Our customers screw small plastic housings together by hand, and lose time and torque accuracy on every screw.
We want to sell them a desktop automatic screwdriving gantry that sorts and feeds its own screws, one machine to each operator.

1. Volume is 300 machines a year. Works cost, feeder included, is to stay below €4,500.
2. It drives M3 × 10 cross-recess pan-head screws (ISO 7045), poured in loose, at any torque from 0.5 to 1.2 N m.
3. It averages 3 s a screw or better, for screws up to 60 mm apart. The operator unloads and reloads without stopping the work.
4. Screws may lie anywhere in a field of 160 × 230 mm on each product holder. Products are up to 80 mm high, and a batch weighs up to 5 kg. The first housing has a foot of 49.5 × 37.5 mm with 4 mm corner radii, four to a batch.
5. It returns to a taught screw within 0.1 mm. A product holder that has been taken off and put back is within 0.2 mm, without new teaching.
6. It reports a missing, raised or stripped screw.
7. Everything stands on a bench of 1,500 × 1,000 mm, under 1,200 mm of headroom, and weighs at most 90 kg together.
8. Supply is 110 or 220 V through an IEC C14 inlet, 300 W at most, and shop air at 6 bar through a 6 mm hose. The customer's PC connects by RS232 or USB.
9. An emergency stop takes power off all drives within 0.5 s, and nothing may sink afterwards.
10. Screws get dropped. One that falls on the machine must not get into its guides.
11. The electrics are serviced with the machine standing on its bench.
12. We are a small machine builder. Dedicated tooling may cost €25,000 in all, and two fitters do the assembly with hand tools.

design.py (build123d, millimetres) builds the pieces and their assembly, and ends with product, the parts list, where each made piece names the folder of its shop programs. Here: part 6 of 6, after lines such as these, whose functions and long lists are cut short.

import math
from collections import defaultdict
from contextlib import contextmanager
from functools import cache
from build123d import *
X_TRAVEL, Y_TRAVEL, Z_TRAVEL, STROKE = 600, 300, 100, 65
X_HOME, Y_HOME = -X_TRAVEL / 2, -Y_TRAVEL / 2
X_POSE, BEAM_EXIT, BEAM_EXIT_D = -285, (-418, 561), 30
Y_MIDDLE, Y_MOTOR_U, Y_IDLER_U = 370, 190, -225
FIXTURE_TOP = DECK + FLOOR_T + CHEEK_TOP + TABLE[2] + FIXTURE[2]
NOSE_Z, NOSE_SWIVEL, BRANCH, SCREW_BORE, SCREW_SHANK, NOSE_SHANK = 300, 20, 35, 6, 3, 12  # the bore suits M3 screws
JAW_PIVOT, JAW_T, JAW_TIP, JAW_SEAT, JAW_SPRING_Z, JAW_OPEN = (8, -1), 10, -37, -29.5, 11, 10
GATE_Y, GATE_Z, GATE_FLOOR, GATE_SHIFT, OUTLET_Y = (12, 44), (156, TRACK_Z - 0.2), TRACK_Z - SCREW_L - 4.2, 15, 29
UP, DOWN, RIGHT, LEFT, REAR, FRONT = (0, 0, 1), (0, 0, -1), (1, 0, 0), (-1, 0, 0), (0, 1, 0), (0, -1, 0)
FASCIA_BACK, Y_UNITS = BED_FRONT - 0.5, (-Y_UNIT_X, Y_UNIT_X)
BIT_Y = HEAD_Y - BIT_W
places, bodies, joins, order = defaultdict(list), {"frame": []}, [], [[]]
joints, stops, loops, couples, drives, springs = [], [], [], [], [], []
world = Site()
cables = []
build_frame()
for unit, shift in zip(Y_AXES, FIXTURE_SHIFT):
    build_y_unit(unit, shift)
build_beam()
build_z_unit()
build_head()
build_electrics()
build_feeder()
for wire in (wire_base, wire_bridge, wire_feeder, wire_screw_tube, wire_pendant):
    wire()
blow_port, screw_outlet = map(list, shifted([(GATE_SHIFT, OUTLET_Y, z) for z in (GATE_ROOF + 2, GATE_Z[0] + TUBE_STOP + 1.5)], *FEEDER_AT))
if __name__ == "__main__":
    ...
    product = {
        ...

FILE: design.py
        "joints": joints,
        "stops": stops,
        "loops": loops,
        "couples": couples,
        "followers": [{"joint": "damper", "between": ["Damper plunger-1", "Yoke-1"], "toward": 1}],
        "springs": springs,
        "slings": [["Drag chain-1", "frame", "x"]],
        "drives": drives,
        "tools": [{"on": "Nose-1", "at": [X_POSE, BIT_Y, NOSE_Z + JAW_TIP], "payload_kg": 3}, *[{"on": f"Fixture-{k + 1}", "at": [x, Y_MIDDLE + Y_HOME, FIXTURE_TOP], "payload_kg": 5} for k, x in enumerate(Y_UNITS)]],
        "beside": ["Feeder base-1"],  # the whole feeder stands on its own feet beside the machine
        # Mains, 110 or 220 V, 4 A: inlet with its fuse, two-pole rocker, 24 V supply.
        # Earth: inlet, both supplies, bed, frame, fascia and rear panel have a wire each, and each wire a way of its own in the tray's earth bar.
        # 24 V, 8.3 A, from that supply by the terminal strip: controller 0.3 A, interface board with the sensors 0.3 A, safety relay with the contactor 0.3 A, fan 0.1 A.
        # The stop button's two contacts drop the safety relay. It stays off until the button is freed and the reset button on the front is pressed and let go.
        # Its instant contacts cut RUN, 24 V, 1.3 A, for the Z brake, the valves and the feeder, so that the brake closes and the driver rises; they also tell
        # the controller, which clears its outputs and ramps the axes down, in 0.2 s and 80 mm from top speed. Its delayed contacts open the contactor after 0.3 s.
        # The contactor has two poles in series for the drives' 24 V, 6 A, and two for the mains of the screwdriver's supply. Its mirror contact bars a reset
        # if a pole has welded, and its auxiliary contact goes to the board. The Z brake opens only once the drives hold, and nothing moves before a start button.
        # 32 V, 2 A, from the screwdriver's supply: its cord, by column, drag chain and spiral wrap, plugs into its top; start and torque signal go to the board.
        # X, Y1, Y2 and Z motors, 3 A each: a DM542 drive of 4.2 A and a 6 mm cable of 4 x 0.75 mm2, that of Z with a connector on the carriage; step and direction from the controller.
        # Z home switch, Z brake, two reed switches and depth switch: an M8 plug each in the sensor box, and from it one 7 mm cable to the board.
        # X, Y1 and Y2 home switches: a 3 mm lead each to the controller's axis plugs. Pendant, RS232 and USB: a lead each to the controller.
        # Board inputs: four buttons, safety relay, contactor, two reed switches, ring sensor (on a plug of its own), feeder ready, depth switch and torque signal.
        # Torque before depth means a raised screw, depth without torque a stripped one, and no pulse of the ring sensor a missed one.
        # Board outputs: Z brake 0.25 A, buzzer, screwdriver start, and by the 8 mm feeder cable the three valves and the feeder's run signal.
        # Each JST XH plug on the board has its own number of ways: buzzer 2, ring sensor 3, screwdriver 4, spare outputs 6, head 7, panel 8, feeder 9.
        # Feeder, 24 V by its 2 A fuse: its controller runs the vibrator and the drum and brush motors, and passes on the valves' leads. While the gate's
        # sensor sees a screw it gives "feeder ready", without which the gate doesn't move; a few seconds later the track is full, and it stops drum and vibrator.
        # Air, 5 to 6 bar: inlet, regulator, valves; 6 mm tubes to the head's cylinder and the blow port, 4 mm tubes to the gate's cylinder.
        "cables": cables,
        "order": order[0],
        "show": [
            {"move": {"y1": 180, "x": 67, "drum": 18, "crank": 70, "gate": GATE_SHIFT}, "seconds": 0.9},
            {"move": {"z": -20, "drum": 26, "crank": 100, "gate": 0}, "seconds": 0.4},
            {"move": {"stroke": -STROKE, "spindle": 1080, "drum": 38, "crank": 145}, "seconds": 0.6},
            {"move": {"stroke": 0, "z": 40, "drum": 48, "crank": 180}, "seconds": 0.5},
            {"move": {"x": 437, "y1": 0, "y2": 180, "drum": 72, "crank": 275, "gate": GATE_SHIFT}, "seconds": 1.2},
            {"move": {"z": -20, "drum": 82, "crank": 310, "gate": 0}, "seconds": 0.5},
            {"move": {"stroke": -STROKE, "spindle": 2160, "drum": 94, "crank": 360}, "seconds": 0.6},
            {"move": {"stroke": 0, "z": 0, "drum": 100}, "seconds": 0.4},
            {"move": {"x": 0, "y2": 0, "drum": 120}, "seconds": 1.1},
        ],
        "spec": {"grams": 80000, "volts": 220, "watts": 300,  # the mass is an estimate: 70 kg for the machine and 10 for the feeder
                 # the blow air crosses the gate's notch into the screw tube; its solenoid valve, not the gate, shuts it off
                 "flows": [{"of": "air", "bar": 1, "in": blow_port, "out": screw_outlet, "open": {"gate": GATE_SHIFT}, "bore": 4}],
                 "loads": [{"on": "Fixture-1", "newtons": 180, "way": list(DOWN), "at": [Y_UNITS[0], Y_MIDDLE + Y_HOME, FIXTURE_TOP]}]},  # 5 kg of work and the bit's thrust
    }
